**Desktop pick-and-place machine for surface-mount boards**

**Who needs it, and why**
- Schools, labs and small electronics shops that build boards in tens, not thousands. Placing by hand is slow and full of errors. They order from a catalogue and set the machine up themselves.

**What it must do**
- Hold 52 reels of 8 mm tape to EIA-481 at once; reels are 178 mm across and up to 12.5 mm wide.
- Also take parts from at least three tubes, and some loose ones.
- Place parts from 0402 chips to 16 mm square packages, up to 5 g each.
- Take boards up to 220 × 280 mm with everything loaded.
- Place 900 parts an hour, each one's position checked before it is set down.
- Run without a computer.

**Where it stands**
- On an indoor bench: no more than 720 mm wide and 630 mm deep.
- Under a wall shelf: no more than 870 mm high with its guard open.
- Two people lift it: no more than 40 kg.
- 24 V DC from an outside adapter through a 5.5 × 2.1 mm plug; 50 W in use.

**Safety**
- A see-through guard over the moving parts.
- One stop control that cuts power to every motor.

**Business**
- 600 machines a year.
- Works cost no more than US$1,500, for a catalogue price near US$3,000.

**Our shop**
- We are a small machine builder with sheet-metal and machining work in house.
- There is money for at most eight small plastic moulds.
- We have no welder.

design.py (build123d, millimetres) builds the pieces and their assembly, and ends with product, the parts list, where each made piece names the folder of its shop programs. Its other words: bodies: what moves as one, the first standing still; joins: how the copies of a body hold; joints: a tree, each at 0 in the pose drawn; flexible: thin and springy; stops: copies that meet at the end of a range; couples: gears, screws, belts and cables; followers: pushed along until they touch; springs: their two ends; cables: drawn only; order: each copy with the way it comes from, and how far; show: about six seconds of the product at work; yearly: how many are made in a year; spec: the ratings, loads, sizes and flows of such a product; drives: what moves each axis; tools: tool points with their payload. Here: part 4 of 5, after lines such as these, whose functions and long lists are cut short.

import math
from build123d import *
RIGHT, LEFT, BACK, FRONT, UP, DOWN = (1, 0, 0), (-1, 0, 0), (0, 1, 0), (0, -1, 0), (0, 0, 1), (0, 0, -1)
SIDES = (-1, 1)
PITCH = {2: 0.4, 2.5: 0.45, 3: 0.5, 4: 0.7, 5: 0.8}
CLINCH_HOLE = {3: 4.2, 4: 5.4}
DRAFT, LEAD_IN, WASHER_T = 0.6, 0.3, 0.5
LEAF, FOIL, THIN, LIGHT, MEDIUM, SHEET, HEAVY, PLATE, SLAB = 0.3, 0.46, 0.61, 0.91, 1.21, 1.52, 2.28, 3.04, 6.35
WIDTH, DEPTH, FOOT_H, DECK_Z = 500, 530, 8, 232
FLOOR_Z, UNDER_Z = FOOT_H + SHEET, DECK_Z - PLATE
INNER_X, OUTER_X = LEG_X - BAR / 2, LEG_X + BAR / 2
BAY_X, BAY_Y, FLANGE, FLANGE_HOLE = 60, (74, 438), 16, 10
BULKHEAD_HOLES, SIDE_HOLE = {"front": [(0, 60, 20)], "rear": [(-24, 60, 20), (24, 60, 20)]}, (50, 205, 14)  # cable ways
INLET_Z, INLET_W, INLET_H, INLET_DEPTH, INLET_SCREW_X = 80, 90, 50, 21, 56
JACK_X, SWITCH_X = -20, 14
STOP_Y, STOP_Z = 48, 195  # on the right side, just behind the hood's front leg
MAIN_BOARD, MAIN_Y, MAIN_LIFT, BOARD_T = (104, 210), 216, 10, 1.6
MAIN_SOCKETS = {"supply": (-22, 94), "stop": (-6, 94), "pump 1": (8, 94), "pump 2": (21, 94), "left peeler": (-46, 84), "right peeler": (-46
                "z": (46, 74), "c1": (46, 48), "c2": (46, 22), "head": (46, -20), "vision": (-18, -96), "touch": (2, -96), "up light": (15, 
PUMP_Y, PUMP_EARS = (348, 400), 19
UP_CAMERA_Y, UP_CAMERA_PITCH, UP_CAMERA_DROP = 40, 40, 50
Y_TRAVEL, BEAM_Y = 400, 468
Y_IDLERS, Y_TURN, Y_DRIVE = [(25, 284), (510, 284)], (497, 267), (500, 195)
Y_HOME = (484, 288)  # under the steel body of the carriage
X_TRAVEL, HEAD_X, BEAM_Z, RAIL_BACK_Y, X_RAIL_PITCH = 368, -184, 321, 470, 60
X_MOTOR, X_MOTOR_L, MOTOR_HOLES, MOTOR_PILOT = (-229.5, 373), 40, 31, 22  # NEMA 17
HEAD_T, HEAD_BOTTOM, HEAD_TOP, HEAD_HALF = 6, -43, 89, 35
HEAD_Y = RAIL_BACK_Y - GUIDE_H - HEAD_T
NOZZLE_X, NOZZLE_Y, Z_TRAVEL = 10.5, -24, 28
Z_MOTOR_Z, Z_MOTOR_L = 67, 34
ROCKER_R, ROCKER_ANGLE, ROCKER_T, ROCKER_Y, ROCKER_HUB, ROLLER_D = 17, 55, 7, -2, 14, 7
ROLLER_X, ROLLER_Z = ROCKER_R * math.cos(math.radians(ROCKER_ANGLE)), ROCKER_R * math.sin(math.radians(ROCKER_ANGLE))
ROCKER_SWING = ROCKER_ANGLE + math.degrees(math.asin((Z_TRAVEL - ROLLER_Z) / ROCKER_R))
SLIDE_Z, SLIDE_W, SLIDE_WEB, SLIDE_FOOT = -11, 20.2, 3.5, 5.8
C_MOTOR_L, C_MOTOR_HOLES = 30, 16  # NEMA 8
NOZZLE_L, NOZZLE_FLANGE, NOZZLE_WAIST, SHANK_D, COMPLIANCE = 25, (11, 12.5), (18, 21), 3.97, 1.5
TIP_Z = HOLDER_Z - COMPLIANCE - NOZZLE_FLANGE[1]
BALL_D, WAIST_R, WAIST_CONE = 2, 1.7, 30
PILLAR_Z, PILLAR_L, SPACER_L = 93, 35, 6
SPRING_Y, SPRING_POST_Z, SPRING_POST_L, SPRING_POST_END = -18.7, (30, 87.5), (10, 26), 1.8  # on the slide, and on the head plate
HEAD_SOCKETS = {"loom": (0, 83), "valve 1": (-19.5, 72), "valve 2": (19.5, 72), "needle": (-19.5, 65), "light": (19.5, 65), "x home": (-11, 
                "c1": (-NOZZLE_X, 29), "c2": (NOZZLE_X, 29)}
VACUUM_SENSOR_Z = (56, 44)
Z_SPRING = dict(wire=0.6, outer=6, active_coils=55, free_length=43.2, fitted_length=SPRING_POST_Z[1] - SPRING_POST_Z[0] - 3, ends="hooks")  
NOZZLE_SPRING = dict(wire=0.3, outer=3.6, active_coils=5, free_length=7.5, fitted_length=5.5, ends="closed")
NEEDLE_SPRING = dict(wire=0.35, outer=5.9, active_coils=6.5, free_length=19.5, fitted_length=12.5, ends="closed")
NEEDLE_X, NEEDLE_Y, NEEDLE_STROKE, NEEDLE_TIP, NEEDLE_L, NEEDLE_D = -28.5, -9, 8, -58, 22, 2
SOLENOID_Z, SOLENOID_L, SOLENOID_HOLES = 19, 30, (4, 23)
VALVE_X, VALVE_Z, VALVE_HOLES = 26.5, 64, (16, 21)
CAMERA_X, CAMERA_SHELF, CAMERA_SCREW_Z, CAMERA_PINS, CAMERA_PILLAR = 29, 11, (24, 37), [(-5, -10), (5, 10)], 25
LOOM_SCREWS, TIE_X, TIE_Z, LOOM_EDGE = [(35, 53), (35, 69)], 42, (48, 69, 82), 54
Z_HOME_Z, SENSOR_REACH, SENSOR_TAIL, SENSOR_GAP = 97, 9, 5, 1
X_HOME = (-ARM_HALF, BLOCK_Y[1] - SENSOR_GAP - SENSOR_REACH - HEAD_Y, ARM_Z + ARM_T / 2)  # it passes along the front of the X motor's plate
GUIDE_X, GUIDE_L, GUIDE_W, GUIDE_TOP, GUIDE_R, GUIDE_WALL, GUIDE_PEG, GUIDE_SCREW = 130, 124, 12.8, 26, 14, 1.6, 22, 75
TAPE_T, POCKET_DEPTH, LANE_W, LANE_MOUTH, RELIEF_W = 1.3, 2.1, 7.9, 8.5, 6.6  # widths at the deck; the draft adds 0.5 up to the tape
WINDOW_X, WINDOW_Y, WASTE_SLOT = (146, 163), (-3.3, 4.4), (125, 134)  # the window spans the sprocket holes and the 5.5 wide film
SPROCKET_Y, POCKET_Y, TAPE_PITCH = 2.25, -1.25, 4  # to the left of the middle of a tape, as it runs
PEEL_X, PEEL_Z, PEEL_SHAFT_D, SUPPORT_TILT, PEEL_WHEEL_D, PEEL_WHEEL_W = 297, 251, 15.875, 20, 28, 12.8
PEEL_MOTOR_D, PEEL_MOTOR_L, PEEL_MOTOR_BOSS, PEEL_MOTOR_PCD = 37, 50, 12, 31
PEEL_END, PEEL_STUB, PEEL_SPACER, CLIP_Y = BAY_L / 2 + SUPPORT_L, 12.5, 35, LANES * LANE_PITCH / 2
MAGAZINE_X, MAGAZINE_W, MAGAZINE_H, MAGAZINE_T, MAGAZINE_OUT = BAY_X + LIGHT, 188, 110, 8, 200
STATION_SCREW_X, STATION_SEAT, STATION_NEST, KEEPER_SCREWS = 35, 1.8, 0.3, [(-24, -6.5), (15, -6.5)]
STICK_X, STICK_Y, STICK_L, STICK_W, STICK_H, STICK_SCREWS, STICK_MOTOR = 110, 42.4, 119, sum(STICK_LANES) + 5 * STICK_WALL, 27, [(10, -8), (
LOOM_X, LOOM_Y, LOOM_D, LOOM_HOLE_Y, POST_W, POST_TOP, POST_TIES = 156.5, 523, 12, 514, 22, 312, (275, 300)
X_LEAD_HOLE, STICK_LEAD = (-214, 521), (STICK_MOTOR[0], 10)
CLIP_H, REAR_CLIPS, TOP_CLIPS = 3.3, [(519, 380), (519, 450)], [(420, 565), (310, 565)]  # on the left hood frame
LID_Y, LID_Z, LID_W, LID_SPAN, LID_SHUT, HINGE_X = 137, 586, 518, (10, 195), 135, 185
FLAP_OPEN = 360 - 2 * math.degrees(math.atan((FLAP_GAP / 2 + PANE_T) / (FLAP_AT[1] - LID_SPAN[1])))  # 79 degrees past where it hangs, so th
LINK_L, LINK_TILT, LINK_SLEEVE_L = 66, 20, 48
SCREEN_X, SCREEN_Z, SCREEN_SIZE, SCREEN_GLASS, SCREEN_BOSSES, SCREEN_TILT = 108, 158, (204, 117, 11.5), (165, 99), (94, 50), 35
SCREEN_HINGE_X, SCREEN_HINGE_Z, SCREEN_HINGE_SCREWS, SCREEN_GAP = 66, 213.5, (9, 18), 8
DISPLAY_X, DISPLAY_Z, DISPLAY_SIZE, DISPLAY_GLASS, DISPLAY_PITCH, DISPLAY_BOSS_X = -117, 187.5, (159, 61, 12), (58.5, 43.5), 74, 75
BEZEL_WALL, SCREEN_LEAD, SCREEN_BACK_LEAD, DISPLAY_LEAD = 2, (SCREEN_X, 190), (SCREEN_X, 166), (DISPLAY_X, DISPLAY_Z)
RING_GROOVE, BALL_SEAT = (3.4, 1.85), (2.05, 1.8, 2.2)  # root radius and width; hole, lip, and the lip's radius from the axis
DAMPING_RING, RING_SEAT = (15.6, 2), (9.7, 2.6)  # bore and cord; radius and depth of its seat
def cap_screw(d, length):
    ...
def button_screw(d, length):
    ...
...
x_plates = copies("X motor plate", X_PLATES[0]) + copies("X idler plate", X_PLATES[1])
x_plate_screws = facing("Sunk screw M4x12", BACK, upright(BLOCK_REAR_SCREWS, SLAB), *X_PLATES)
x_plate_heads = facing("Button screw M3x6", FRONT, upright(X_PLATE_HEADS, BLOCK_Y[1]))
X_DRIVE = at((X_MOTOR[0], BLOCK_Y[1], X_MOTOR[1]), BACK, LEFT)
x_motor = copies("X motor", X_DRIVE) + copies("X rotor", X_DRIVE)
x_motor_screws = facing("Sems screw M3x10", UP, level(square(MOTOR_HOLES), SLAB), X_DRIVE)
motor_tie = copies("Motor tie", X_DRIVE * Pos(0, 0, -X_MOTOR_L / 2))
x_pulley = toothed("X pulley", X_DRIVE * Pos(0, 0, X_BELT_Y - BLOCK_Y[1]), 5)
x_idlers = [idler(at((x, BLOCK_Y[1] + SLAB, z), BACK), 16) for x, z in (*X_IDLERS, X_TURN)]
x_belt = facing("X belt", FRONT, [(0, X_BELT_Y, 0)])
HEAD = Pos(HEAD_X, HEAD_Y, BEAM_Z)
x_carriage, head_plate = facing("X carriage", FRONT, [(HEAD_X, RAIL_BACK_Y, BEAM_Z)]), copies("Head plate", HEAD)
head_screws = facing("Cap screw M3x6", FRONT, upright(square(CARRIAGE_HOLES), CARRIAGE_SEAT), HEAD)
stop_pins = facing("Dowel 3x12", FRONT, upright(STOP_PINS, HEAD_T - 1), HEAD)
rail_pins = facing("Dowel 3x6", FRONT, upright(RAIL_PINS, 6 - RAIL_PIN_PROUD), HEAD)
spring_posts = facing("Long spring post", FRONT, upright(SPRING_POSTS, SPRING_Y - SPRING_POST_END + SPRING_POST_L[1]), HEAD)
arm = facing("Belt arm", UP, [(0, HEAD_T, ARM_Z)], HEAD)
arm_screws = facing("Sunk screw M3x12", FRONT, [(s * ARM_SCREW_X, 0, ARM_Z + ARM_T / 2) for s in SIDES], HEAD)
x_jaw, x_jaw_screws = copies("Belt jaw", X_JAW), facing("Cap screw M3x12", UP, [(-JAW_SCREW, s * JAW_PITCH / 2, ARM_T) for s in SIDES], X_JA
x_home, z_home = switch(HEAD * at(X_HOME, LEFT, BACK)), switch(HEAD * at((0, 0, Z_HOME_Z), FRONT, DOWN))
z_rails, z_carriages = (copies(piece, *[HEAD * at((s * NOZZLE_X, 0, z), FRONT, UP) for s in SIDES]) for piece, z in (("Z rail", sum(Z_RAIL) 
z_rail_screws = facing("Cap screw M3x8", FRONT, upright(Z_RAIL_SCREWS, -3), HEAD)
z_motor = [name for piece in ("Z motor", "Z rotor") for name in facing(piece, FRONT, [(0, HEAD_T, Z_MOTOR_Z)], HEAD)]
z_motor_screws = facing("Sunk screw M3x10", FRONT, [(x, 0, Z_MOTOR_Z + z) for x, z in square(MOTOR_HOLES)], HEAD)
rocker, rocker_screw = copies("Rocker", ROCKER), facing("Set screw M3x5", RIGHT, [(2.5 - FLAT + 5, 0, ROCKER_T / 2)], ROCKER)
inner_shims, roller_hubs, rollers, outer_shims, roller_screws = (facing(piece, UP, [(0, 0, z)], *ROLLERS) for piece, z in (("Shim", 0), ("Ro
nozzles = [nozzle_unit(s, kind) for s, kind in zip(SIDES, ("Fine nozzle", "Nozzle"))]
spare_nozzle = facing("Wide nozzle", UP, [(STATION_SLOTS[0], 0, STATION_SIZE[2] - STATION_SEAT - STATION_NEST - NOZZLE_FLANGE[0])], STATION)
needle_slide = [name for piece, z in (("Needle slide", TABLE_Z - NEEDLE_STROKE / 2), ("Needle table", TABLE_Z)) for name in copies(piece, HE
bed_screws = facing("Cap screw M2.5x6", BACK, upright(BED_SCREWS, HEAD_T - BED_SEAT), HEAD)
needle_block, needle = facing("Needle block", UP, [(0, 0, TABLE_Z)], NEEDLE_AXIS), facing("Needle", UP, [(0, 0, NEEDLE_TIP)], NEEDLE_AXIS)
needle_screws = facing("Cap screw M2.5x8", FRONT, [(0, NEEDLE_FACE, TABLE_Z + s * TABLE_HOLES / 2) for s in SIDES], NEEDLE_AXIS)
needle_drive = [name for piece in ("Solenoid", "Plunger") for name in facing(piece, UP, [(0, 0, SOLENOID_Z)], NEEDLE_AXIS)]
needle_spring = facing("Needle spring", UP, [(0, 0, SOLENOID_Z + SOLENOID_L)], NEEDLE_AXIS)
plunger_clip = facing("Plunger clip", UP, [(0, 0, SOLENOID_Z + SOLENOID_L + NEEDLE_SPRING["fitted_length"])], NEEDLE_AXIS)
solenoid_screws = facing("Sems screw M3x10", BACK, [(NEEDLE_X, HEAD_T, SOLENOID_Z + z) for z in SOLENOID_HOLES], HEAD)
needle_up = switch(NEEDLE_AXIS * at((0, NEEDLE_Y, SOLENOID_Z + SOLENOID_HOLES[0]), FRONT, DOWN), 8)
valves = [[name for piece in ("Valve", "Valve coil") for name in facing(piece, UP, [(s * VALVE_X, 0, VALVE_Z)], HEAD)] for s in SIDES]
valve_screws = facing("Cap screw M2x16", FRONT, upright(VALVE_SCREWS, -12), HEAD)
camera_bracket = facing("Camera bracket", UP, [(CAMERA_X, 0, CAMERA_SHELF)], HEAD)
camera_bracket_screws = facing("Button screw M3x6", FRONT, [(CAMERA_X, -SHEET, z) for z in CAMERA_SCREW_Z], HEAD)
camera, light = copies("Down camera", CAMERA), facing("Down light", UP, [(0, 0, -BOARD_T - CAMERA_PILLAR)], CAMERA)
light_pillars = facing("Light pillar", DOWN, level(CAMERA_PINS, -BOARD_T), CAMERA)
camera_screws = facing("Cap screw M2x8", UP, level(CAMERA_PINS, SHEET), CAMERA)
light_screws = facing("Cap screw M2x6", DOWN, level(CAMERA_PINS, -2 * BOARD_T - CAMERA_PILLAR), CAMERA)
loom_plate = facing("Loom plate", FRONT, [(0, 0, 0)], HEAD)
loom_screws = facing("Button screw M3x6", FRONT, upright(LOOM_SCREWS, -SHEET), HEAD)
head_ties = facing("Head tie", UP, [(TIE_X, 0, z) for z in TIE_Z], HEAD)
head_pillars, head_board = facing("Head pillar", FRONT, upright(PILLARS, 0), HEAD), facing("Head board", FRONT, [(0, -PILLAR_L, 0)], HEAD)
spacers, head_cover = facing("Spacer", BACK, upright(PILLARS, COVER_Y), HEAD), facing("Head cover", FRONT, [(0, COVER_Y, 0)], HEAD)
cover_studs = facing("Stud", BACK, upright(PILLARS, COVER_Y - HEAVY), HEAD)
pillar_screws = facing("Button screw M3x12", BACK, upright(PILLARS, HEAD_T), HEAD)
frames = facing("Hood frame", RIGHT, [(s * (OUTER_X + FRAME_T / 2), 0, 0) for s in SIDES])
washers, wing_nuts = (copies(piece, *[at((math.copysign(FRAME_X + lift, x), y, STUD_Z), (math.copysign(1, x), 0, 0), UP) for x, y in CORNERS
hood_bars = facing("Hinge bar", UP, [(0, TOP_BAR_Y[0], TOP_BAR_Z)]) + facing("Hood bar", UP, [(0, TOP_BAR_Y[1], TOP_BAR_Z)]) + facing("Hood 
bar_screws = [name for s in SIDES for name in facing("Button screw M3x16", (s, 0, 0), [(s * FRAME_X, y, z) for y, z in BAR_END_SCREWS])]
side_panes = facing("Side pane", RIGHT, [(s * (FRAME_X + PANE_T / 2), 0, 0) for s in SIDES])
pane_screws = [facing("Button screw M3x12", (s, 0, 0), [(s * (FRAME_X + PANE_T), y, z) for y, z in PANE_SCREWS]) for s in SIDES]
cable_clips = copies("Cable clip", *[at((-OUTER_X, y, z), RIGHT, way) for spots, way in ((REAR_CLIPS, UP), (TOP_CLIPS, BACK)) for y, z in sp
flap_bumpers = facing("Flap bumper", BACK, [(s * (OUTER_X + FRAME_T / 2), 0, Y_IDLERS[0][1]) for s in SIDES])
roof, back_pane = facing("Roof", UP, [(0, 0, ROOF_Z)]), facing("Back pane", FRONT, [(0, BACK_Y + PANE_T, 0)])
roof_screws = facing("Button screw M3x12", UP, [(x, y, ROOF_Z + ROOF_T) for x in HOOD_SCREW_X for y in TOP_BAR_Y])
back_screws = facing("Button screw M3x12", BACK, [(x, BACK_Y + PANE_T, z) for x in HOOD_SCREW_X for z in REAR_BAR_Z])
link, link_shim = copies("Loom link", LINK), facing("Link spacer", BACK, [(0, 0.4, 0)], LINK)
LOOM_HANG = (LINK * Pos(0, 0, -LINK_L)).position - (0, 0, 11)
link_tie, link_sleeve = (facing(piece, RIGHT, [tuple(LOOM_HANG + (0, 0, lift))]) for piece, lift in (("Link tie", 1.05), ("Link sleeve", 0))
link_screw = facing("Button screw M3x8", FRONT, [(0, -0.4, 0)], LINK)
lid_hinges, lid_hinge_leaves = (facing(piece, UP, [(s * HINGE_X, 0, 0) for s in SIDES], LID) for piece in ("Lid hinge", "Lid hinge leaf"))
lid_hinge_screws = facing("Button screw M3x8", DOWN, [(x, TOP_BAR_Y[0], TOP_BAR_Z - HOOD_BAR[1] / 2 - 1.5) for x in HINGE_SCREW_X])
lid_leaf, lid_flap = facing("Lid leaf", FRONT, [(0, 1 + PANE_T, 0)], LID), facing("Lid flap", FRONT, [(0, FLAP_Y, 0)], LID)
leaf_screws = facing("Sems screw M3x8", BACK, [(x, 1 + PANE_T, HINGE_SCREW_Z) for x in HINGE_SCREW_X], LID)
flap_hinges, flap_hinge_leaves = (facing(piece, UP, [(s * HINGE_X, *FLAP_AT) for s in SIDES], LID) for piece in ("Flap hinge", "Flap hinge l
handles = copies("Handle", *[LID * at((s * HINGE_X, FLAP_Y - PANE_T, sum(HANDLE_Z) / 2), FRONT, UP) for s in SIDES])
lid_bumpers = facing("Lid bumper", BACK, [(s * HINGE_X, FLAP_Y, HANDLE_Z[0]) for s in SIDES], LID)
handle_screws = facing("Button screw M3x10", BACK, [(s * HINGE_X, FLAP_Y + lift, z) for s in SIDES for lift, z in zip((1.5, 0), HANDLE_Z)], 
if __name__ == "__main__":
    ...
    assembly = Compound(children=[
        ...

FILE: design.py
        *placed("Motor tie", cable_tie([(21, -17.2), (21, 17.2), (17.2, 21), (9, 25.1), (4, 25.1), (-17.2, 21), (-21, 17.2), (-21, -17.2), (-17.2, -21), (17.2, -21)], (0, -23.5))),  # Motor tie
        *placed("Cable clip", cable_clip()),  # Cable clip
        *placed("Link tie", ring(17.1, 18.9, 2.2, -1.1)),  # Link tie
        *placed("Link sleeve", ring(LOOM_D, 15, LINK_SLEEVE_L, -LINK_SLEEVE_L / 2)),  # Link sleeve
        *placed("Head tie", cable_tie([(0.5, -SHEET), (LOOM_EDGE - TIE_X, -SHEET), (LOOM_EDGE - TIE_X, LOOM_D, 5), (0.5, LOOM_D, 5)], (LOOM_EDGE - TIE_X + 2.3, 2))),  # Head tie
        *placed("Damping ring", o_ring(*DAMPING_RING)),  # Damping ring
        *placed("Detent ring", o_ring(2 * RING_GROOVE[0], 1.4)),  # Detent ring
        *placed("Ball", ball(BALL_D)),  # Ball
        *placed("E-clip", e_clip(12, 23, 1.3)),  # E-clip
        *placed("Plunger clip", e_clip(2.3, 6, 0.6)),  # Plunger clip
        *placed("Dowel 3x12", pin(3, 12, 0.3)),  # Dowel 3x12
        *placed("Dowel 3x6", pin(3, 6, 0.3)),  # Dowel 3x6
        *placed("Spring post", spring_post(SPRING_POST_L[0])),  # Spring post
        *placed("Long spring post", spring_post(SPRING_POST_L[1])),  # Long spring post
        *placed("Magnet 4x2", pin(4, 2, 0.15)),  # Magnet 4x2
        *placed("Magnet 6x2", pin(6, 2, 0.15)),  # Magnet 6x2
        *placed("Magnet 8x2", pin(8, 2, 0.15)),  # Magnet 8x2
        *placed("Cover pillar", pillar(3, 4.6, GUIDE_TOP, 4)),  # Cover pillar
        *placed("Camera pillar", pillar(3, 4.6, UP_CAMERA_DROP, 3)),  # Camera pillar
        *placed("Head pillar", pillar(3, 4.6, PILLAR_L)),  # Head pillar
        *placed("Light pillar", pillar(2, 3.2, CAMERA_PILLAR)),  # Light pillar
        *placed("Motor spacer", ring(4.2, 8, PEEL_SPACER)),  # Motor spacer
        *placed("Spacer", ring(3.2, 5, SPACER_L)),  # Spacer
        *placed("Standoff", ring(3, CLINCH_HOLE[3], MAIN_LIFT)),  # Standoff
        *placed("Stud", round_part([(0, 0), (1.5, 0), (1.5, 15.64), (1.15, 16), (0, 16)])),  # Stud
        *placed("Press nut M3", clinch_nut(3, 6.3, 1.5)),  # Press nut M3
        *placed("Press nut M4", clinch_nut(4, 7.9, 2)),  # Press nut M4
        *placed("Nut M4", nut(4, 7, 3.2)),  # Nut M4
        *placed("Nut M5", nut(5, 8, 4.7)),  # Nut M5
        *placed("Washer M4", ring(4.3, 9, 0.8)),  # Washer M4
        *placed("Washer M5", ring(5.3, 10, 1)),  # Washer M5
        *placed("Wing nut", wing_nut()),  # Wing nut
        *placed("Button screw M3x5", button_screw(3, 5)),  # Button screw M3x5
        *placed("Button screw M3x6", button_screw(3, 6)),  # Button screw M3x6
        *placed("Button screw M3x8", button_screw(3, 8)),  # Button screw M3x8
        *placed("Button screw M3x10", button_screw(3, 10)),  # Button screw M3x10
        *placed("Button screw M3x12", button_screw(3, 12)),  # Button screw M3x12
        *placed("Button screw M3x16", button_screw(3, 16)),  # Button screw M3x16
        *placed("Button screw M4x12", button_screw(4, 12)),  # Button screw M4x12
        *placed("Button screw M5x10", button_screw(5, 10)),  # Button screw M5x10
        *placed("Button screw M5x12", button_screw(5, 12)),  # Button screw M5x12
        *placed("Button screw M5x16", button_screw(5, 16)),  # Button screw M5x16
        *placed("Button screw M5x20", button_screw(5, 20)),  # Button screw M5x20
        *placed("Button screw M5x40", button_screw(5, 40)),  # Button screw M5x40
        *placed("Cap screw M2x6", cap_screw(2, 6)),  # Cap screw M2x6
        *placed("Cap screw M2x8", cap_screw(2, 8)),  # Cap screw M2x8
        *placed("Cap screw M2x16", cap_screw(2, 16)),  # Cap screw M2x16
        *placed("Cap screw M2.5x6", cap_screw(2.5, 6)),  # Cap screw M2.5x6
        *placed("Cap screw M2.5x8", cap_screw(2.5, 8)),  # Cap screw M2.5x8
        *placed("Cap screw M3x6", cap_screw(3, 6)),  # Cap screw M3x6
        *placed("Cap screw M3x8", cap_screw(3, 8)),  # Cap screw M3x8
        *placed("Cap screw M3x10", cap_screw(3, 10)),  # Cap screw M3x10
        *placed("Cap screw M3x12", cap_screw(3, 12)),  # Cap screw M3x12
        *placed("Cap screw M4x12", cap_screw(4, 12)),  # Cap screw M4x12
        *placed("Cap screw M4x16", cap_screw(4, 16)),  # Cap screw M4x16
        *placed("Cap screw M4x45", cap_screw(4, 45)),  # Cap screw M4x45
        *placed("Cap screw M5x70", cap_screw(5, 70)),  # Cap screw M5x70
        *placed("Hex screw M4x40", hex_screw(4, 40)),  # Hex screw M4x40
        *placed("Sems screw M3x6", sems_screw(3, 6)),  # Sems screw M3x6
        *placed("Sems screw M3x8", sems_screw(3, 8)),  # Sems screw M3x8
        *placed("Sems screw M3x10", sems_screw(3, 10)),  # Sems screw M3x10
        *placed("Sems screw M3x30", sems_screw(3, 30)),  # Sems screw M3x30
        *placed("Set screw M3x5", set_screw(3, 5)),  # Set screw M3x5
        *placed("Set screw M4x5", set_screw(4, 5)),  # Set screw M4x5
        *placed("Sunk screw M3x8", sunk_screw(3, 8)),  # Sunk screw M3x8
        *placed("Sunk screw M3x10", sunk_screw(3, 10)),  # Sunk screw M3x10
        *placed("Sunk screw M3x12", sunk_screw(3, 12)),  # Sunk screw M3x12
        *placed("Sunk screw M4x12", sunk_screw(4, 12)),  # Sunk screw M4x12
        *placed("Sunk screw M4x16", sunk_screw(4, 16)),  # Sunk screw M4x16
        *placed("Tapping screw 2.2x6.5", tapping_screw(2.2, 6.5)),  # Tapping screw 2.2x6.5
        *placed("Tapping screw 2.2x9.5", tapping_screw(2.2, 9.5)),  # Tapping screw 2.2x9.5
        *placed("Tapping screw 2.9x9.5", tapping_screw(2.9, 9.5)),  # Tapping screw 2.9x9.5
        *placed("Tapping screw 2.9x13", tapping_screw(2.9, 13)),  # Tapping screw 2.9x13
    ])


# ---------------------------------------------------------------- product

STEEL, STAINLESS, TURNING, ALLOY, SHEET_ALLOY, ACETAL = "steel DC01", "stainless steel 304", "stainless steel 303", "aluminium 6061-T6", "aluminium 5052-H32", "acetal (POM)"
CREAM, BLACK, WHITE, GREY_ALLOY, BLACK_ALLOY = "#d9d7cb paint", "#17171a paint", "#f4f3f6 plastic", "#8b8c8f anodised", "#141416 anodised"
SMOKED, SMOKED_BACK, SMOKED_LID = "#14141e clear", "#5c5c6c translucent", "#3f404b translucent"
Y_STEPPER, X_STEPPER = "stepper motor NEMA 17 x 60, double shaft, 1.5 A 0.7 Nm", "stepper motor NEMA 17 x 40, 1.2 A 0.45 Nm"
Z_STEPPER, C_STEPPER = "stepper motor NEMA 17 x 34, 0.8 A 0.28 Nm", "hollow-shaft stepper motor NEMA 8 x 30 with 3 mm rear shaft, 0.6 A 0.018 Nm"
GEARMOTOR, SOLENOID, VALVE = "gear motor 37 mm, 24 V 8 W, 15 rpm 2.2 Nm", "push solenoid 14 x 18 x 30, 24 V 18 W at 20 % duty, 3 N at 8 mm, 5 N closed", "three-way solenoid valve 10 mm, 24 V 1 W"
Y_GUIDE, X_GUIDE, Z_GUIDE, NEEDLE_GUIDE = "linear guide MGN15H, rail 458", "linear guide MGN15H, rail 500 drilled to order for M4 at 60", "linear guide MGN9C, rail 70", "miniature ball slide 10 x 6 x 35"
IDLER, ROLLER, SWIVEL = "belt idler for GT2 on two ball bearings, bore 5", "miniature track roller 3 x 7 x 3", "rotary air fitting M5 for 4 mm tube, with an NBR O-ring 2.8 x 1 for a 3 mm shaft"
LID_HINGE, TILT_HINGE, ACRYLIC_HINGE = "torque hinge 29 mm, 1.2 Nm", "torque hinge 13 mm, 0.7 Nm, 35 degrees between its stops", "acrylic hinge 45 mm"
STOP_BUFFER = "stop pin 12 x 15 with M4 stud, polyurethane of 90 Shore A bonded on a 6 mm steel core"
SCREW_STANDARD = {"Cap": "ISO4762", "Button": "ISO7380", "Hex": "ISO4017", "Sunk": "ISO10642", "Set": "ISO4026", "Tapping": "TAPPING"}


def made(piece, material, finish):
    return {"folder": piece.lower().replace(" ", "_"), "material": material, "finish": finish}


def unit(name, material, finish, grams, threads=None):
    return {"bought": name, "material": material, "finish": finish, "grams": grams, **({"threads": threads} if threads else {})}


def screw(kind, size):
    """Button heads and the larger cap screws are stainless. Set screws, idler screws, holders, plunger and all screws on beam and head go in with thread locker."""
    if kind == "Sems":
        length = float(size.partition("x")[2])
        return unit(f"button head screw {size} with captive washer", "stainless steel", "stainless steel", round(0.35 + 0.045 * length, 1), thread(3, [(0, 0, 0)], DOWN, length - WASHER_T, True))
    bright = kind == "Button" or kind == "Cap" and size >= "M4"
    return {"bought": f"{SCREW_STANDARD[kind]} {size}", **({"finish": "stainless steel"} if bright else {})}


def thread(d, points, way, length, male=False, pitch=None):
    return [{"male": male, "d": d, "pitch": pitch or PITCH[d], "from": list(p), "to": [a + length * b for a, b in zip(p, way)]} for p in points]


def pillar_threads(d, length, male=0):
    return thread(d, [(0, 0, length)], DOWN, 3 * d) + (thread(d, [(0, 0, 0)], DOWN, male, True) if male else thread(d, [(0, 0, 0)], UP, 3 * d))


def flat(*items):
    """The names in nested lists and tables of copies."""
    return [name for item in items for name in ([item] if isinstance(item, str) else [] if isinstance(item, Location) else flat(*(item.values() if isinstance(item, dict) else item)))]

def place_of(name):
    piece, _, number = name.rpartition("-")
    return PLACES[piece][int(number) - 1]


def point(place, *p):
    return [round(v, 3) for v in (place * Pos(*p)).position]


def axis_of(name, local=UP):
    return [round(b - a, 3) for a, b in zip(point(place_of(name), 0, 0, 0), point(place_of(name), *local))]


def put(names, way=None, travel=30):
    return [{"put": flat(names), **({"from": list(way), "travel": travel} if way else {})}]


def fit(names, travel=20, local=UP):
    """Steps that bring copies in along their own axes."""
    ways = {}
    for name in flat(names):
        ways.setdefault(tuple(axis_of(name, local)), []).append(name)
    return [step for way, group in ways.items() for step in put(group, way, travel)]


def laid(names, how):
    return [{"put": flat(names), "in_place": how}]


def aside(name, steps, way, travel):
    """A group that is built on the bench, and then put in."""
    return [{"group": name, "steps": steps}] + put(f"@{name}", way, travel)


def each(names, host, how):
    """Joins copies to one copy, or to as many in turn."""
    names, hosts = flat(names), flat(host)
    return [[name, hosts[k * len(hosts) // len(names)], how] for k, name in enumerate(names)]


def joint(name, kind, on, copy, span=None, axis=None, **words):
    """A joint that moves the body of its name, at the origin of one of its copies."""
    return {"name": name, "type": kind, "on": on, "moves": name, "at": point(place_of(copy), 0, 0, 0), "axis": list(axis or axis_of(copy)), **({"range": list(span)} if span else {}), **words}


def bearing_steps(b):
    return fit(b["support"], 25) + put([b["outer"], b["inner"]], axis_of(b["support"][0]), 25) + fit(b["clamp"], 22)


def peeler_steps(p, name):
    first, last = sorted(p["brackets"], key=lambda n: place_of(n).position.Y)
    steps = put(p["wheels"][::2]) + put(p["wheels"][1::2], UP, 35) + laid(p["rings"], "threaded") + put(p["shaft"], FRONT, 420) + fit(p["clips"], 25, LEFT) + put(first, FRONT, 30)
    steps += put([p["bar"], p["brake_bar"]], UP) + put(last, BACK, 40) + fit(p["bar_screws"] + p["brake_bar_screws"])
    steps += bearing_steps(p["bearings"][0]) + fit(p["bolts"][:2]) + fit(p["nuts"], 8) + bearing_steps(p["bearings"][1]) + fit(p["spacers"]) + put(p["coupling"][0], BACK, 40)
    steps += aside(f"{name} motor", put(p["motor"]) + put(p["plate"], FRONT) + fit(p["motor_screws"]), BACK, 30) + fit(p["bolts"][2:], 46) + fit(p["coupling"][1], 12)
    return steps + put(p["peelers"], UP, 60)


def magazine_steps(m, s, name):
    steps = put(m["rods"]) + put(m["ends"], UP, 120) + fit(m["screws"]) + put(m["dividers"], UP)
    return steps + aside(f"{name} chute", put(m["chute"]) + fit(m["chute_nuts"], 8), (-s, 0, 0), 90) + fit(m["chute_screws"])


def jaw_step(jaw, way):
    """A jaw is brought in under its belt, and lifted onto it."""
    return [{"put": [jaw], "path": [[0, 0, -2], list(way)]}]


def nozzle_steps(n):
    steps = put(n["slide"]) + put(n["motor"], UP, 15) + fit(n["motor_screws"], 12) + fit(n["swivel"], 8) + put(n["pin"], BACK, 12) + put(n["holder"], DOWN, 10)
    return steps + put(n["cushion"], DOWN, 20) + put(n["nozzle"], DOWN, 15) + fit(n["balls"], 5) + laid(n["ring"], "opened")


def idler_steps(idlers):
    return [step for i in idlers for step in put(i["unit"], axis_of(i["unit"][0]), 15)] + fit([i["screw"] for i in idlers], 42)


Y_DRIVE_STEPS = (
    put(y_motor) + put(hangers[2], RIGHT) + fit(y_motor_screws) + fit([c[0] for c in y_couplings]) + fit(y_shafts) + fit([c[1] for c in y_couplings], 12)
    + [step for k, s in enumerate(SIDES) for step in put(hangers[k], (s, 0, 0), 70) + bearing_steps(y_bearings[k])] + fit(y_bolts) + fit(y_nuts, 8)
    + fit([p[0] for p in y_pulleys], 20, DOWN) + fit([p[1] for p in y_pulleys], 12))
DECK_STEPS = (
    put(deck) + laid(deck_grommets, "threaded") + put(guides[::2], UP) + put(guides[1::2], UP) + fit(guide_screws) + fit(cover_pillars) + put(tape_covers, UP) + fit(cover_screws) + put(station, UP) + fit(station_screws) + put(keeper, UP) + fit(keeper_screws)
    + put(stick_feeder, UP) + fit(stick_screws) + put(shaker, FRONT) + put(upward_light, DOWN) + fit(camera_pillars) + put(upward_camera, DOWN) + fit(upward_screws)
    + put(rear_posts, UP) + fit(rear_post_screws) + put(loom_post, UP) + fit(loom_post_screws) + put(loom_sleeve, UP, 60) + aside("Y drive", Y_DRIVE_STEPS, DOWN, 30) + fit(hanger_screws, 10))
SCREEN_STEPS = (
    put(screen_back) + laid(screen_grommet, "threaded") + [step for pair in zip(screen_hinges, screen_leaves) for step in put(pair, BACK)] + fit(screen_leaf_screws)
    + aside("bezel", put(screen_bezel) + put(touchscreen, BACK), FRONT, 20) + fit(screen_screws))
PANEL_STEPS = (
    put(front_panel) + laid(panel_grommets, "threaded") + fit(disc_nut) + fit(disc) + fit(disc_screw) + aside("displays", put(display_bezel) + put(displays, BACK), FRONT, 20) + fit(display_screws)
    + aside("touchscreen", SCREEN_STEPS, FRONT, 20) + fit(screen_hinge_screws))
HEAD_STEPS = (
    put(head_plate) + fit(stop_pins + rail_pins + spring_posts) + put(arm, BACK) + fit(arm_screws) + put(needle_slide, FRONT) + fit(bed_screws)
    + aside("needle", put(needle_drive) + put(needle_spring, UP) + put(plunger_clip, LEFT, 10) + put(needle_block, DOWN) + put(needle, DOWN), FRONT, 30)
    + fit(solenoid_screws) + fit(needle_screws) + put(needle_up[0], FRONT) + fit(needle_up[1]) + put(x_home[0], LEFT) + fit(x_home[1]) + put(z_motor, BACK) + fit(z_motor_screws) + put(rocker, FRONT) + fit(rocker_screw)
    + fit(inner_shims) + [step for pair in zip(roller_hubs, rollers) for step in put(pair, FRONT)] + fit(outer_shims) + fit(roller_screws) + put(z_home[0], FRONT) + fit(z_home[1])
    + [step for valve in valves for step in put(valve, FRONT)] + fit(valve_screws) + put(loom_plate, FRONT) + fit(loom_screws))
CAMERA_STEPS = put(camera_bracket) + put(camera, DOWN) + put(light_pillars, DOWN) + fit(camera_screws) + put(light, DOWN) + fit(light_screws)
COVER_STEPS = put(head_cover) + put(cover_studs, FRONT) + put(spacers, BACK) + put(head_board, BACK) + put(head_pillars, BACK)
LID_STEPS = (
    put(lid_leaf) + [step for pair in zip(lid_hinges, lid_hinge_leaves) for step in put(pair, FRONT)] + fit(leaf_screws) + [step for pair in zip(flap_hinges, flap_hinge_leaves) for step in put(pair, FRONT)]
    + aside("flap", put(lid_flap) + put(handles, FRONT) + put(lid_bumpers, BACK) + fit(handle_screws), FRONT, 20))
# The leads are plugged into the main board through the bay walls' windows, before the hatches go on
ORDER = (
    put(floor) + fit(floor_nuts) + put(standoffs, DOWN) + put(main_board, UP) + fit(main_screws)
    + [step for k in range(2) for step in aside(f"pump {k + 1}", put(pump_mounts[k]) + put(pumps[k], RIGHT, 40), UP, 40)] + fit(pump_screws)
    + [step for k, s in enumerate(SIDES) for step in aside(f"bay wall {k + 1}", put(bay_walls[k]) + fit(bay_nuts[3 * k:3 * k + 3] + bay_foot_nuts[3 * k:3 * k + 3] + hatch_nuts[4 * k:4 * k + 4]), (s, 0, 0), 30)] + fit(bay_foot_screws)
    + put(bulkheads, UP, 230) + fit(wall_screws) + laid(grommets + side_grommets, "threaded") + fit(stop_button, 30) + fit(stop_nut, 30)
    + [step for k, s in enumerate(SIDES) for step in aside(f"peelers {k + 1}", peeler_steps(peel[k], f"peelers {k + 1}"), (s, 0, 0), 60)] + put(members, UP) + fit(member_screws)
    + [step for k in range(4) for step in aside(f"leg {k + 1}", put(legs[k]) + fit(studs[k], 45), UP, 230)] + put(feet, DOWN) + fit(foot_screws) + aside("deck", DECK_STEPS, UP, 160) + fit(deck_screws)
    + put(brakes, UP, 45) + put(brake_strips, DOWN, 15) + fit(brake_screws) + put(front_posts, UP) + put(y_bars, UP) + fit(post_screws, 75)
    + put(y_rails, UP) + fit(y_rail_screws) + put(y_carriages, BACK, 65) + [step for pair in zip(buffer_cores, y_buffers) for step in put(pair, UP, 20)] + idler_steps(y_idlers) + fit(turn_washers) + fit(turn_nuts) + laid(y_belts, "threaded") + put(y_home[0], LEFT) + fit(y_home[1])
    + aside("beam", put([x_rail, x_carriage]) + put(blocks, UP) + fit(x_rail_screws) + fit(x_buffers, 6, DOWN), UP, 30) + fit(block_screws, 35)
    + put(belt_clamps[0], RIGHT, 20) + put(belt_clamps[1], LEFT, 20) + fit(clamp_screws, 12) + jaw_step(y_jaws[0], (20, 0, 0)) + jaw_step(y_jaws[1], (-20, 0, 0)) + fit(y_jaw_screws, 12)
    + aside("motor plate", put(x_plates[0]) + fit(x_plate_heads), UP, 30) + put(x_plates[1], UP) + fit(x_plate_screws) + put(x_motor, FRONT, 40) + fit(x_motor_screws) + fit(x_pulley[0]) + fit(x_pulley[1], 12) + idler_steps(x_idlers) + laid(x_belt, "threaded")
    + aside("head", HEAD_STEPS, FRONT, 80) + fit(head_screws) + jaw_step(x_jaw[0], (0, -12, 0)) + fit(x_jaw_screws, 14)
    + [step for pair in zip(z_rails, z_carriages) for step in put(pair, FRONT)] + [{**step, "aside": {name: [0, 0, -Z_TRAVEL] for name in z_carriages}} for step in fit(z_rail_screws[2:4] + z_rail_screws[6:])] + fit(z_rail_screws[:2] + z_rail_screws[4:6])
    + [step for k, n in enumerate(nozzles) for step in aside(f"nozzle {k + 1}", nozzle_steps(n), FRONT, 40) + fit(n["screws"])]
    + aside("camera", CAMERA_STEPS, FRONT, 40) + fit(camera_bracket_screws) + put([n["spring"] for n in nozzles], FRONT) + aside("head cover", COVER_STEPS, FRONT, 45) + fit(pillar_screws) + laid(head_ties + post_ties + motor_tie, "tied")
    + aside("front", PANEL_STEPS, FRONT, 40) + fit(front_screws)
    + aside("rear", put(inlet) + fit(inlet_nuts) + fit([jack, power_switch]) + fit(jack_nut, 30) + put(rear_panel, BACK) + fit(inlet_screws), BACK, 60) + fit(rear_screws)
    + [step for k, s in enumerate(SIDES) for step in aside(f"hood frame {k + 1}", put(frames[k]) + put(flap_bumpers[k], FRONT), (s, 0, 0), 20)]
    + fit(washers) + fit(wing_nuts) + fit(cable_clips, 8) + put(hood_bars[:2], UP) + put(hood_bars[2:], BACK) + fit(bar_screws) + put(link_shim, FRONT) + put(link, FRONT) + fit(link_screw) + laid(link_tie, "tied") + put(link_sleeve, RIGHT, 30)
    + put(back_pane, BACK) + fit(back_screws) + put(roof, UP) + fit(roof_screws) + aside("lid", LID_STEPS, FRONT, 40) + fit(lid_hinge_screws)
    + [step for k, s in enumerate(SIDES) for step in put(side_panes[k], (s, 0, 0), 8) + fit(pane_screws[k])]
    + fit(hatches, 200, RIGHT) + fit(hatch_screws) + [step for k, (m, s) in enumerate(zip(magazines, SIDES)) for step in aside(f"magazine {k + 1}", magazine_steps(m, s, f"magazine {k + 1}"), (s, 0, 0), 200)]
    + put(stand, UP, 10) + fit(stand_screws) + put(tray_magnets + pin_magnets + strip_magnets, UP, 10) + put(trays + board_pins + strips, UP, 10) + [{"put": spare_nozzle, "path": [[0, 0, STATION_NEST + 0.1], [0, 15, 0], [0, 0, 30]]}])

SIDE_NAMES = ("left", "right")
IDLERS = {**{f"y idler {k + 1}": ("frame", i) for k, i in enumerate(y_idlers)}, **{f"x idler {k + 1}": ("y", i) for k, i in enumerate(x_idlers)}}
BODIES = {
    "frame": floor,
    "y": flat(y_carriages, blocks, block_screws, x_rail, x_rail_screws, x_buffers, belt_clamps, y_jaws, clamp_screws, y_jaw_screws, x_plates, x_plate_screws, x_plate_heads, x_motor[0], x_motor_screws, motor_tie, x_belt,
              [(i["unit"][0], i["screw"]) for i in x_idlers]),
    "y shaft": flat(y_motor[1], y_couplings, y_shafts, y_pulleys, [b["inner"] for b in y_bearings]),
    "x": flat(x_carriage, head_plate, head_screws, stop_pins, rail_pins, spring_posts, arm, arm_screws, x_jaw, x_jaw_screws, x_home, z_home, z_rails, z_rail_screws, z_motor[0], z_motor_screws, needle_slide[0], bed_screws, needle_drive[0],
              needle_spring, solenoid_screws, needle_up, valves, valve_screws, camera_bracket, camera_bracket_screws, camera, light, light_pillars, camera_screws, light_screws, loom_plate, loom_screws, head_ties,
              head_pillars, head_board, spacers, head_cover, cover_studs, pillar_screws, [n["spring"] for n in nozzles]),
    "x pulley": flat(x_motor[1], x_pulley),
    "rocker": flat(z_motor[1], rocker, rocker_screw, inner_shims, roller_hubs, outer_shims, roller_screws),
    "needle": flat(needle_slide[1], needle_block, needle, needle_screws, needle_drive[1], plunger_clip),
    "lid": flat(lid_hinge_leaves, lid_leaf, leaf_screws, flap_hinges),
    "flap": flat(flap_hinge_leaves, lid_flap, handles, lid_bumpers, handle_screws),
    "screen": flat(screen_bezel, screen_back, screen_grommet, touchscreen, screen_screws, screen_leaves, screen_leaf_screws),
    **{name: i["unit"][1:] for name, (_, i) in IDLERS.items()},
    **{f"roller {k + 1}": [name] for k, name in enumerate(rollers)},
    **{f"z{k + 1}": flat(z_carriages[k], n["slide"], n["screws"], n["pin"], n["motor"][0], n["motor_screws"], n["swivel"]) for k, n in enumerate(nozzles)},
    **{f"c{k + 1}": flat(n["motor"][1], n["holder"], n["balls"], n["ring"], n["cushion"]) for k, n in enumerate(nozzles)},
    **{f"nozzle {k + 1}": n["nozzle"] for k, n in enumerate(nozzles)},
    **{f"{side} peeler": flat(p["shaft"], p["wheels"], p["rings"], p["clips"], p["coupling"], p["motor"][1], [b["inner"] for b in p["bearings"]]) for side, p in zip(SIDE_NAMES, peel)},
    **{f"{side} magazine": flat(m) for side, m in zip(SIDE_NAMES, magazines)}}
ALL_BEARINGS = [(b, shaft) for b, shaft in zip(y_bearings, y_shafts)] + [(b, p["shaft"][0]) for p in peel for b in p["bearings"]]
JOINS = (
    each(floor_nuts + standoffs, floor, "press") + each(bay_nuts, bay_walls, "press") + each(bay_foot_nuts, bay_walls, "press") + each(hatch_nuts, bay_walls, "press") + each(loom_sleeve, deck, "press")
    + each(disc_nut, front_panel, "press") + each(inlet_nuts, inlet, "press") + each(cover_studs, head_cover, "press")
    + each(power_switch, inlet, "snap") + each(pumps, pump_mounts, "press") + each(touchscreen, screen_bezel, "glue") + each(displays, display_bezel, "glue") + each(upward_light, deck, "glue") + each(shaker, stick_feeder, "glue")
    + [join for b, shaft in ALL_BEARINGS for join in each(b["inner"], shaft, "press") + each(b["outer"], b["support"], "clamp")]
    + [join for p in peel for join in each(p["rings"], p["shaft"], "press") + each(p["wheels"], p["rings"], "press") + each(p["peelers"], p["bar"], "snap") + each(p["clips"], p["shaft"], "snap")]
    + [join for m in magazines for join in each(m["dividers"], m["rods"][0], "snap") + each(m["dividers"], m["rods"][1], "snap") + each(m["chute_nuts"], m["chute"], "press")]
    + each(stop_pins + rail_pins + spring_posts, head_plate, "press") + [join for n in nozzles for join in each(n["pin"], n["slide"], "press")] + each(needle, needle_block, "press") + each(plunger_clip, needle_drive[1], "snap") + each(x_buffers, blocks, "glue") + each(y_buffers, buffer_cores, "glue")
    + each(head_ties, loom_plate, "tie") + each(post_ties, loom_post, "tie") + each(link_tie, link, "tie") + each(link_tie, link_sleeve, "tie") + each(motor_tie, x_motor[0], "tie") + each(cable_clips, frames[0], "glue") + each(flap_bumpers, frames, "glue")
    + each(flap_hinges, lid_leaf, "glue") + each(flap_hinge_leaves, lid_flap, "glue") + each(spare_nozzle, station, "rests")
    + each(tray_magnets, trays, "glue") + each(pin_magnets, board_pins, "glue") + each(strip_magnets, strips, "glue") + each(tray_magnets, stand, "magnet") + each(pin_magnets + strip_magnets, deck, "magnet"))
JOINTS = [
    joint("y", "slide", "frame", y_carriages[0], (-Y_TRAVEL, 0), BACK),
    joint("y shaft", "hinge", "frame", y_motor[1]),
    joint("x", "slide", "y", x_carriage[0], (0, X_TRAVEL), RIGHT),
    joint("x pulley", "hinge", "y", x_motor[1]),
    joint("rocker", "hinge", "x", rocker[0], (-ROCKER_SWING, ROCKER_SWING)),
    *[joint(f"roller {k + 1}", "hinge", "rocker", name) for k, name in enumerate(rollers)],
    *[j for k, n in enumerate(nozzles) for j in (
        joint(f"z{k + 1}", "slide", "x", z_carriages[k], (-Z_TRAVEL, 0), UP),
        joint(f"c{k + 1}", "hinge", f"z{k + 1}", n["holder"][0], (-180, 180)),
        joint(f"nozzle {k + 1}", "slide", f"c{k + 1}", n["nozzle"][0], (0, COMPLIANCE)))],  # friction turns it with its holder, and the station pulls it out past the balls
    joint("needle", "slide", "x", needle_block[0], (-NEEDLE_STROKE, 0)),
    *[joint(name, "hinge", on, i["unit"][1]) for name, (on, i) in IDLERS.items()],
    *[joint(f"{side} peeler", "hinge", "frame", p["shaft"][0]) for side, p in zip(SIDE_NAMES, peel)],
    *[joint(f"{side} magazine", "slide", "frame", m["rods"][0], (0, MAGAZINE_OUT), (s, 0, 0), comes_out=True) for side, s, m in zip(SIDE_NAMES, SIDES, magazines)],
    joint("lid", "hinge", "frame", lid_hinges[0], (0, LID_SHUT), RIGHT, after={"flap": LID_SHUT}, holds_by=[lid_hinges[0], lid_hinge_leaves[0]]),
    joint("flap", "hinge", "lid", flap_hinges[0], (0, FLAP_OPEN), LEFT, holds_by="hand"),
    joint("screen", "hinge", "frame", screen_hinges[0], (0, SCREEN_TILT), LEFT, holds_by=[screen_hinges[0], screen_leaves[0]])]  # the upper stop lies inside the hinge
STOPS = [{"joint": name, "at": value, "between": flat(pair)} for name, value, *pair in (
    ("y", -Y_TRAVEL, y_carriages[0], y_buffers[0]), ("y", 0, y_carriages[0], y_buffers[1]), ("x", 0, head_plate, x_buffers[0]), ("x", X_TRAVEL, head_plate, x_buffers[1]),
    *[stop for k, n in enumerate(nozzles) for stop in (
        (f"z{k + 1}", 0, z_carriages[k], stop_pins[2 * k]), (f"z{k + 1}", -Z_TRAVEL, z_carriages[k], stop_pins[2 * k + 1]),
        (f"nozzle {k + 1}", 0, n["nozzle"], n["balls"][0]), (f"nozzle {k + 1}", COMPLIANCE, n["nozzle"], n["holder"]))],
    ("needle", 0, needle_drive), ("needle", -NEEDLE_STROKE, needle_drive),
    *[(f"{side} magazine", 0, m["ends"][0], hatch) for side, m, hatch in zip(SIDE_NAMES, magazines, hatches)],
    ("lid", 0, lid_leaf, roof), ("lid", LID_SHUT, lid_leaf, frames[0]), ("flap", 0, lid_bumpers[0], lid_leaf), ("flap", FLAP_OPEN, lid_flap, lid_leaf), ("screen", 0, screen_hinges[0], screen_leaves[0]))]
COUPLES = [
    {"follows": "y shaft", "drive": "y", "between": flat(y_pulleys[0][0], belt_clamps[0]), "belt": y_belts[0]},
    {"follows": "x pulley", "drive": "x", "between": flat(x_pulley[0], arm), "belt": x_belt[0]},
    *[{"follows": f"y idler {k + 1}", "drive": "y shaft", "between": flat(i["unit"][1], y_pulleys[k // 3][0]), "belt": y_belts[k // 3], "crossed": k % 3 == 2} for k, i in enumerate(y_idlers)],
    *[{"follows": f"x idler {k + 1}", "drive": "x pulley", "between": flat(i["unit"][1], x_pulley[0]), "belt": x_belt[0], "crossed": k == 2} for k, i in enumerate(x_idlers)]]


def spring(copy, low, high, length):
    return {"copy": copy[0], "from": [low, point(place_of(copy[0]), 0, 0, 0)], "to": [high, point(place_of(copy[0]), 0, 0, length)]}


SPRINGS = [spring(needle_spring, "x", "needle", NEEDLE_SPRING["fitted_length"])] + [s for k, n in enumerate(nozzles) for s in (
    spring(n["spring"], f"z{k + 1}", "x", Z_SPRING["fitted_length"]), spring(n["cushion"], f"nozzle {k + 1}", f"c{k + 1}", NOZZLE_SPRING["fitted_length"]))]

def lead(d, finish, *corners, body="frame"):
    """A cable laid straight from corner to corner, with bends of three diameters and a half."""
    p = [Vector(c) for c in corners]
    ways = [(b - a).normalized() for a, b in zip(p, p[1:])]
    stops = [(p[0], ways[0])]
    for k, (before, after) in enumerate(zip(ways, ways[1:]), 1):
        room = min((p[k] - p[k - 1]).length * (0.95 if k == 1 else 0.48), (p[k + 1] - p[k]).length * (0.95 if k == len(p) - 2 else 0.48))
        cut = min(3.5 * d * math.tan(math.radians(before.get_angle(after)) / 2), room)
        stops += [(p[k] - before * cut, before), (p[k] + after * cut, after)]
    return {"d": d, "finish": finish, "through": [stop(body, *s) for s in stops + [(p[-1], ways[-1])]]}


def stop(body, spot, way=None):
    return [body, [round(v, 2) for v in spot], *([[round(v, 3) for v in Vector(way).normalized()]] if way else [])]


def onward(cable, *stops):
    """A laid cable that goes on in free curves."""
    return {**cable, "through": cable["through"] + list(stops)}


def loop(d, finish, *stops):
    return {"d": d, "finish": finish, "through": list(stops)}


def head(x, y, z, way=None, body="x"):
    return stop(body, point(HEAD, x, y, z), way)


def head_socket(name, way=FRONT):
    return head(HEAD_SOCKETS[name][0], -PILLAR_L, HEAD_SOCKETS[name][1], way)


def socket(name, z, dx=0):
    """From a socket of the main board straight up to z."""
    x, y = MAIN_SOCKETS[name]
    return [(x + dx, MAIN_Y + y, FOOT_H + MAIN_LIFT + BOARD_T), (x + dx, MAIN_Y + y, z)]


def via(end, name, k, dx=0):
    """From a socket through the k-th of seven places in the front or the rear left grommet, or through its middle."""
    (x, z, _), (y, s) = BULKHEAD_HOLES[end][0], ((BAY_Y[0], -1) if end == "front" else (BAY_Y[1], 1))
    x, z = (x, z) if k is None else (x + 5.3 * math.cos(k * math.tau / 7), z + 5.3 * math.sin(k * math.tau / 7))
    return [*socket(name, z, dx), (x, y - 20 * s, z), (x, y + 20 * s, z)]


def side_way(s, dz):
    """From the rear room out through a side grommet."""
    y, z = BAY_Y[1] + SIDE_HOLE[0], SIDE_HOLE[1] + dz
    return [(s * 80, BAY_Y[1] + 24, 100), (s * 235, y - 8, 150 + dz), (s * 235, y, z)]


# Supply rails, from a 24 V 4 A adapter that stands outside (50 W in use):
#   +24V  jack, power switch in the plus lead, "supply" socket, 5 A fuse; feeds VMOT and the 5 V converter
#   VMOT  +24V through the latching stop button ("stop" socket, 5 A); feeds every drive, the head board, the two pumps (0.17 A each) and the shaker's own 5 V converter, so the button cuts them all; 3.1 A at the peak
#         The controller reads VMOT through a divider: after a stop it keeps drives, pumps and shaker off until they are started on the screen, and homes again
#   +5V   TPS5430, 3 A: touchscreen 0.6 A, two displays 0.4 A, cameras 0.2 A, up light 0.1 A
#   +5VM  a small converter on VMOT, 0.5 A: shaker 0.1 A
#   +3V3  one regulator on each board, for its controller; 0.1 A
# Drives and sensors (no brakes, encoders or fans):
#   Y 1.5 A, X 1.2 A     DRV8825 modules with stick-on heat sinks, 2.2 A, in the draught from the floor's slots to the bay walls'; four cores of 0.5 mm2 each; X's lead is clipped up the left hood frame, and hangs from it to a tie round the motor
#   Z 0.8 A, C1 and C2 0.6 A  DRV8825 modules; through the loom, C1 and C2 by way of the head board
#   peelers 0.33 A, pumps, shaker, up light   one MOSFET each on the main board, with a diode across each motor
#   needle 0.75 A, valves 0.04 A, down light  one MOSFET each on the head board, which talks over the loom's serial pair
#   Y home   input of the main board;  X home, Z home, needle up and two vacuum sensors   inputs of the head board
#   cameras  video to the two displays, whose processors answer over the "vision" socket; the touchscreen has its own serial pair
JACKET, RED, TUBE, WRAP = "black rubber", "red rubber", "clear", "#4b4a50 plastic"
INLET_Y, LOOM_START, SIDE_Y = DEPTH - INLET_DEPTH, (BULKHEAD_HOLES["rear"][1][0], BAY_Y[1] - 22, BULKHEAD_HOLES["rear"][1][1]), BAY_Y[1] + SIDE_HOLE[0]
LOOM_AT, SHAKER_Z, CLIP_X = (TIE_X + LOOM_D / 2, LOOM_D / 2 + 0.1), DECK_Z + STICK_MOTOR[1], CLIP_H - OUTER_X
BASE_CABLES = [
    lead(2, RED, (JACK_X + 2, INLET_Y - 13, INLET_Z), (JACK_X + 2, 478, INLET_Z), (SWITCH_X - 3.5, 478, INLET_Z), (SWITCH_X - 3.5, INLET_Y - 17.1, INLET_Z)),
    lead(2, RED, *via("rear", "supply", 1, -2), (SWITCH_X + 3.5, 474, INLET_Z), (SWITCH_X + 3.5, INLET_Y - 17.1, INLET_Z)),
    lead(2, JACKET, *via("rear", "supply", 3, 2), (JACK_X - 2, 476, INLET_Z), (JACK_X - 2, INLET_Y - 13, INLET_Z)),
    lead(3.5, JACKET, *via("front", "stop", 5), (185, STOP_Y, 110), (200, STOP_Y, STOP_Z), (WIDTH / 2 - 26, STOP_Y, STOP_Z)),
    lead(4, JACKET, *via("rear", "y", 2), (-25, Y_DRIVE[0], 130), (-25, Y_DRIVE[0], Y_DRIVE[1] - 24.5)),
    lead(2.5, JACKET, *via("rear", "y home", None), *side_way(-1, 2.5), (-264, SIDE_Y, SIDE_HOLE[1] + 2.5), (-OUTER_X - 2.5, Y_HOME[0], 260), (-OUTER_X - 2.5, Y_HOME[0], Y_HOME[1] - 4)),
    *[lead(3, JACKET, *via("rear", f"{side} peeler", k), *side_way(s, -2), (s * PEEL_X, SIDE_Y, SIDE_HOLE[1] - 2), (s * PEEL_X, 526, 215), (s * PEEL_X, 526, PEEL_Z + 2 - PEEL_MOTOR_D / 2)) for side, s, k in zip(SIDE_NAMES, SIDES, (5, 6))],
    onward(lead(4, JACKET, *via("rear", "x", 4), (-180, 480, 60), (*X_LEAD_HOLE, 110), (*X_LEAD_HOLE, 302), (CLIP_X, X_LEAD_HOLE[1], 326), (CLIP_X, REAR_CLIPS[0][0], 350),
                (CLIP_X, REAR_CLIPS[0][0], 480), (CLIP_X, 450, TOP_CLIPS[0][1]), (CLIP_X, TOP_CLIPS[1][0] - 10, TOP_CLIPS[1][1])),
           stop("frame", (CLIP_X, 278, 535), (0, 0.2, -1)), stop("y", (CLIP_X, 420, 432), (0, 1, -0.2)), stop("y", point(X_DRIVE, 12, 48, -2), BACK),
           stop("y", point(X_DRIVE, 6.5, 23.05, -2), FRONT), stop("y", point(X_DRIVE, 6.5, 23.05, 9 - X_MOTOR_L), FRONT)),
    *[lead(3, JACKET, *socket(f"pump {k + 1}", 48), (-42, y - 30, 48), (-42, y, FLOOR_Z + PUMP_Z), (-26, y, FLOOR_Z + PUMP_Z)) for k, y in enumerate(PUMP_Y)],
    *[lead(4, TUBE, (36, y - 6, FLOOR_Z + PUMP_Z), (52, y - 6, FLOOR_Z + PUMP_Z), (52, y - 24, LOOM_START[2]), (LOOM_START[0], LOOM_START[1] - 22, LOOM_START[2] - 3), Vector(LOOM_START) - (0, 0, 3)) for y in PUMP_Y],
    *[lead(3.5, JACKET, *socket(name, LOOM_START[2] + 2), (LOOM_START[0] + dx, 340, LOOM_START[2] + 2), Vector(LOOM_START) + (dx, 0, 2)) for name, dx in (("z", 3), ("c1", 1), ("c2", -1), ("head", -3))],
    onward(lead(3, JACKET, *via("front", "touch", 0), (SCREEN_X, 40, 150)), stop("frame", (SCREEN_X, 30, SCREEN_LEAD[1] + 8), FRONT), stop("frame", (SCREEN_X, SHEET, SCREEN_LEAD[1]), (0, -1, -0.7)),
           stop("screen", (SCREEN_X, -SCREEN_GAP, SCREEN_BACK_LEAD[1] + 1), (0, -1, -0.7)), stop("screen", point(place_of(touchscreen[0]), 0, SCREEN_BACK_LEAD[1] - 2 - SCREEN_Z, -6), FRONT)),
    *[lead(3, JACKET, *via("front", "vision", k, 4 * s), (DISPLAY_X + 4.7 * s, 36, DISPLAY_Z), (DISPLAY_X + 4.7 * s, BEZEL_WALL + 6 - DISPLAY_SIZE[2], DISPLAY_Z)) for s, k in zip(SIDES, (3, 4))],
    lead(2.5, JACKET, (0, UP_CAMERA_Y, UNDER_Z - UP_CAMERA_DROP - BOARD_T), (0, UP_CAMERA_Y, 155), (DISPLAY_X + 4, 24, DISPLAY_Z - 3.2), (DISPLAY_X + 4, BEZEL_WALL + 6 - DISPLAY_SIZE[2], DISPLAY_Z - 3.2)),
    lead(2, JACKET, *via("front", "up light", 2), (0, 16, 170), (0, UP_CAMERA_Y - 13.5, 210), (0, UP_CAMERA_Y - 13.5, UNDER_Z - 4)),
    *[lead(1.2, finish, *via("front", "shaker", k, dx), *[(STICK_X + STICK_LEAD[0] + 0.6 * dx, STICK_Y + y, z) for y, z in ((STICK_LEAD[1], 200), (STICK_LEAD[1], SHAKER_Z), (23 - STICK_W / 2, SHAKER_Z))])
      for finish, k, dx in ((RED, 1, -1.25), (JACKET, 6, 1.25))]]
LOOM = onward(
    lead(LOOM_D, WRAP, LOOM_START, (LOOM_START[0], 480, 60), (LOOM_X, LOOM_HOLE_Y, 60), (LOOM_X, LOOM_HOLE_Y, DECK_Z + 4)),
    stop("frame", (LOOM_X, LOOM_Y, POST_TIES[0] - 3), UP), stop("frame", (LOOM_X, LOOM_Y, 345), UP), stop("frame", (141, 511, 398), (-0.42, -0.25, 0.88)), stop("frame", (62, 458, 490), (-0.72, -0.4, 0.56)),
    *[stop("frame", LOOM_HANG - (s * LINK_SLEEVE_L / 2, 0, 0), LEFT) for s in SIDES], stop("frame", (-131, 305, 506), (-0.55, -0.83, -0.08)), stop("frame", (-178, 245, 484), (-0.4, 0.4, -0.8)),
    head(31, -24, 115, (0.45, 0.7, -0.55)), head(*LOOM_AT, TIE_Z[2] + 2, DOWN), head(*LOOM_AT, TIE_Z[0] - 8, DOWN))
# The leads to the head board's back have slack to be plugged with the board held 45 in front of its place; all tubes are 4 x 2.5
HEAD_CABLES = [
    loop(3.5, JACKET, head(LOOM_AT[0] - 4, 2, 98, (-0.7, 0.7, 0)), head(14, 33, 106, (-1, 0.2, 0)), head(0, HEAD_T + Z_MOTOR_L - 5, Z_MOTOR_Z + 24.5, DOWN)),
    loop(3.5, JACKET, head(*LOOM_AT, TIE_Z[0] - 8, DOWN), head(LOOM_AT[0], -6, 24, FRONT), head(40, -22, 50, UP), head(31, -25.5, 94, LEFT), head(17, -25.5, 80, LEFT), head_socket("loom")),
    *[cable for k, s in enumerate(SIDES, 1) for cable in (
        loop(4, TUBE, head(38, -14, 105, (-0.6, 0.2, 0.6)), head(s * VALVE_X + 8 - 2 * s, -4, 112, (-1, 0.1, -0.3)), head(s * VALVE_X, -3.5, VALVE_Z + 29, DOWN)),
        loop(4, TUBE, head(s * VALVE_X, -9.5, VALVE_Z + 29, UP), head(s * 14, -15, 134, (-s, -0.4, 0)), head(s * 3, -19, 104, DOWN), head(s * 3, -19, 80, DOWN), head(s * 6, -25, 58, (0.2 * s, -0.1, -1)),
             head(s * NOZZLE_X, NOZZLE_Y, SLIDE_Z + C_MOTOR_L + 15, DOWN, f"z{k}")),
        loop(4, TUBE, head(s * 3, -19, 76, DOWN), head(0, -PILLAR_L + 7, VACUUM_SENSOR_Z[k - 1], FRONT), head(0, -PILLAR_L, VACUUM_SENSOR_Z[k - 1], FRONT)),
        loop(2, JACKET, head(s * NOZZLE_X, -PILLAR_L - BOARD_T - 1.6, HEAD_SOCKETS[f"c{k}"][1], DOWN), head(s * 16, -41, 18, (0.4 * s, -0.2, -1)), head(s * 15, -46, -4, (-s, -0.3, 0), f"z{k}"),
             head(s * NOZZLE_X, NOZZLE_Y - 13.5, SLIDE_Z + C_MOTOR_L - 5, (0, 1, 0.6), f"z{k}")),
        loop(1.6, JACKET, head(s * VALVE_X, -12, VALVE_Z + 7, FRONT), head(s * 28, -21, 61, DOWN), head(s * 23, -23, 38, (-s, 0, 0)), head(s * 18, -24, 62, UP), head_socket(f"valve {k}")))],
    loop(1.6, JACKET, head(NEEDLE_X, 2 * NEEDLE_Y, SOLENOID_Z + 27, FRONT), head(-32, -25, 58, UP), head(-27, -25, 86, RIGHT), head(-22, -26, 73, DOWN), head_socket("needle")),
    loop(1.6, JACKET, head(NEEDLE_X, 2 * NEEDLE_Y - 2.5, SOLENOID_Z + SOLENOID_HOLES[0] + 4, UP), head(-26, -28, 55, UP), head(-21, -20, 78, RIGHT), head(-15.5, -25, 62, DOWN), head_socket("needle up")),
    loop(1.6, JACKET, head(0, -2.5, Z_HOME_Z + 4, UP), head(10, -12, 122, (0.8, -0.6, 0)), head(17, -23, 88, DOWN), head_socket("z home")),
    loop(1.6, JACKET, head(X_HOME[0] - 2.5, X_HOME[1] - 4, X_HOME[2], FRONT), head(-20, 26, 28, RIGHT), head(-8, 36, 31, BACK), head(-4, 48, 60, UP), head(-19, 6, 120, FRONT), head(-17, -24, 88, DOWN), head_socket("x home")),
    loop(2, JACKET, head(CAMERA_X + 12, NOZZLE_Y, CAMERA_SHELF + 4, UP), head(32, -27, 58, UP), head(24, -28, 68, LEFT), head(15, -26, 60, DOWN), head_socket("camera")),
    loop(1.6, JACKET, head(CAMERA_X + 5, NOZZLE_Y - 11, CAMERA_SHELF - BOARD_T - CAMERA_PILLAR, UP), head(CAMERA_X + 5, -40.5, CAMERA_SHELF, UP), head(CAMERA_X, -18, 48, UP),
         head(26, -21, 79, LEFT), head_socket("light"))]
CABLES = [*BASE_CABLES, LOOM, *HEAD_CABLES]


def over(tool, x, y, seconds, **more):
    """Brings nozzle 1, nozzle 2 or the needle (0) over a point of the deck."""
    dx, dy = ((NEEDLE_X, NEEDLE_Y), (-NOZZLE_X, NOZZLE_Y), (NOZZLE_X, NOZZLE_Y))[tool]
    return [{"move": {"x": x - HEAD_X - dx, "y": y - HEAD_Y - dy, **more}, "seconds": seconds}]


def dip(tool, z):
    """Rocks a nozzle down to the height z, and back."""
    angle = ROCKER_ANGLE - math.degrees(math.asin((ROLLER_Z + z - BEAM_Z - TIP_Z) / ROCKER_R))
    return [{"move": {"rocker": round(angle, 1) * (1, -1)[tool - 1]}, "seconds": 0.3}, {"move": {"rocker": 0}, "seconds": 0.25}]


def fetch(tool, side, s, y, seconds):
    """Drags a tape on by one pitch while its film is peeled, and picks the part."""
    x, holes_y = WINDOW_X[1] - 2 * TAPE_PITCH, y - s * SPROCKET_Y
    return (over(0, s * x, holes_y, seconds) + [{"move": {"needle": -NEEDLE_STROKE}, "seconds": 0.1}] + over(0, s * (x - TAPE_PITCH), holes_y, 0.25, **{f"{side} peeler": 20 * s})
            + [{"move": {"needle": 0}, "seconds": 0.1}] + over(tool, s * (x + TAPE_PITCH / 2), y - s * POCKET_Y, 0.2) + dip(tool, DECK_Z + GUIDE_TOP - TAPE_T + 0.5))
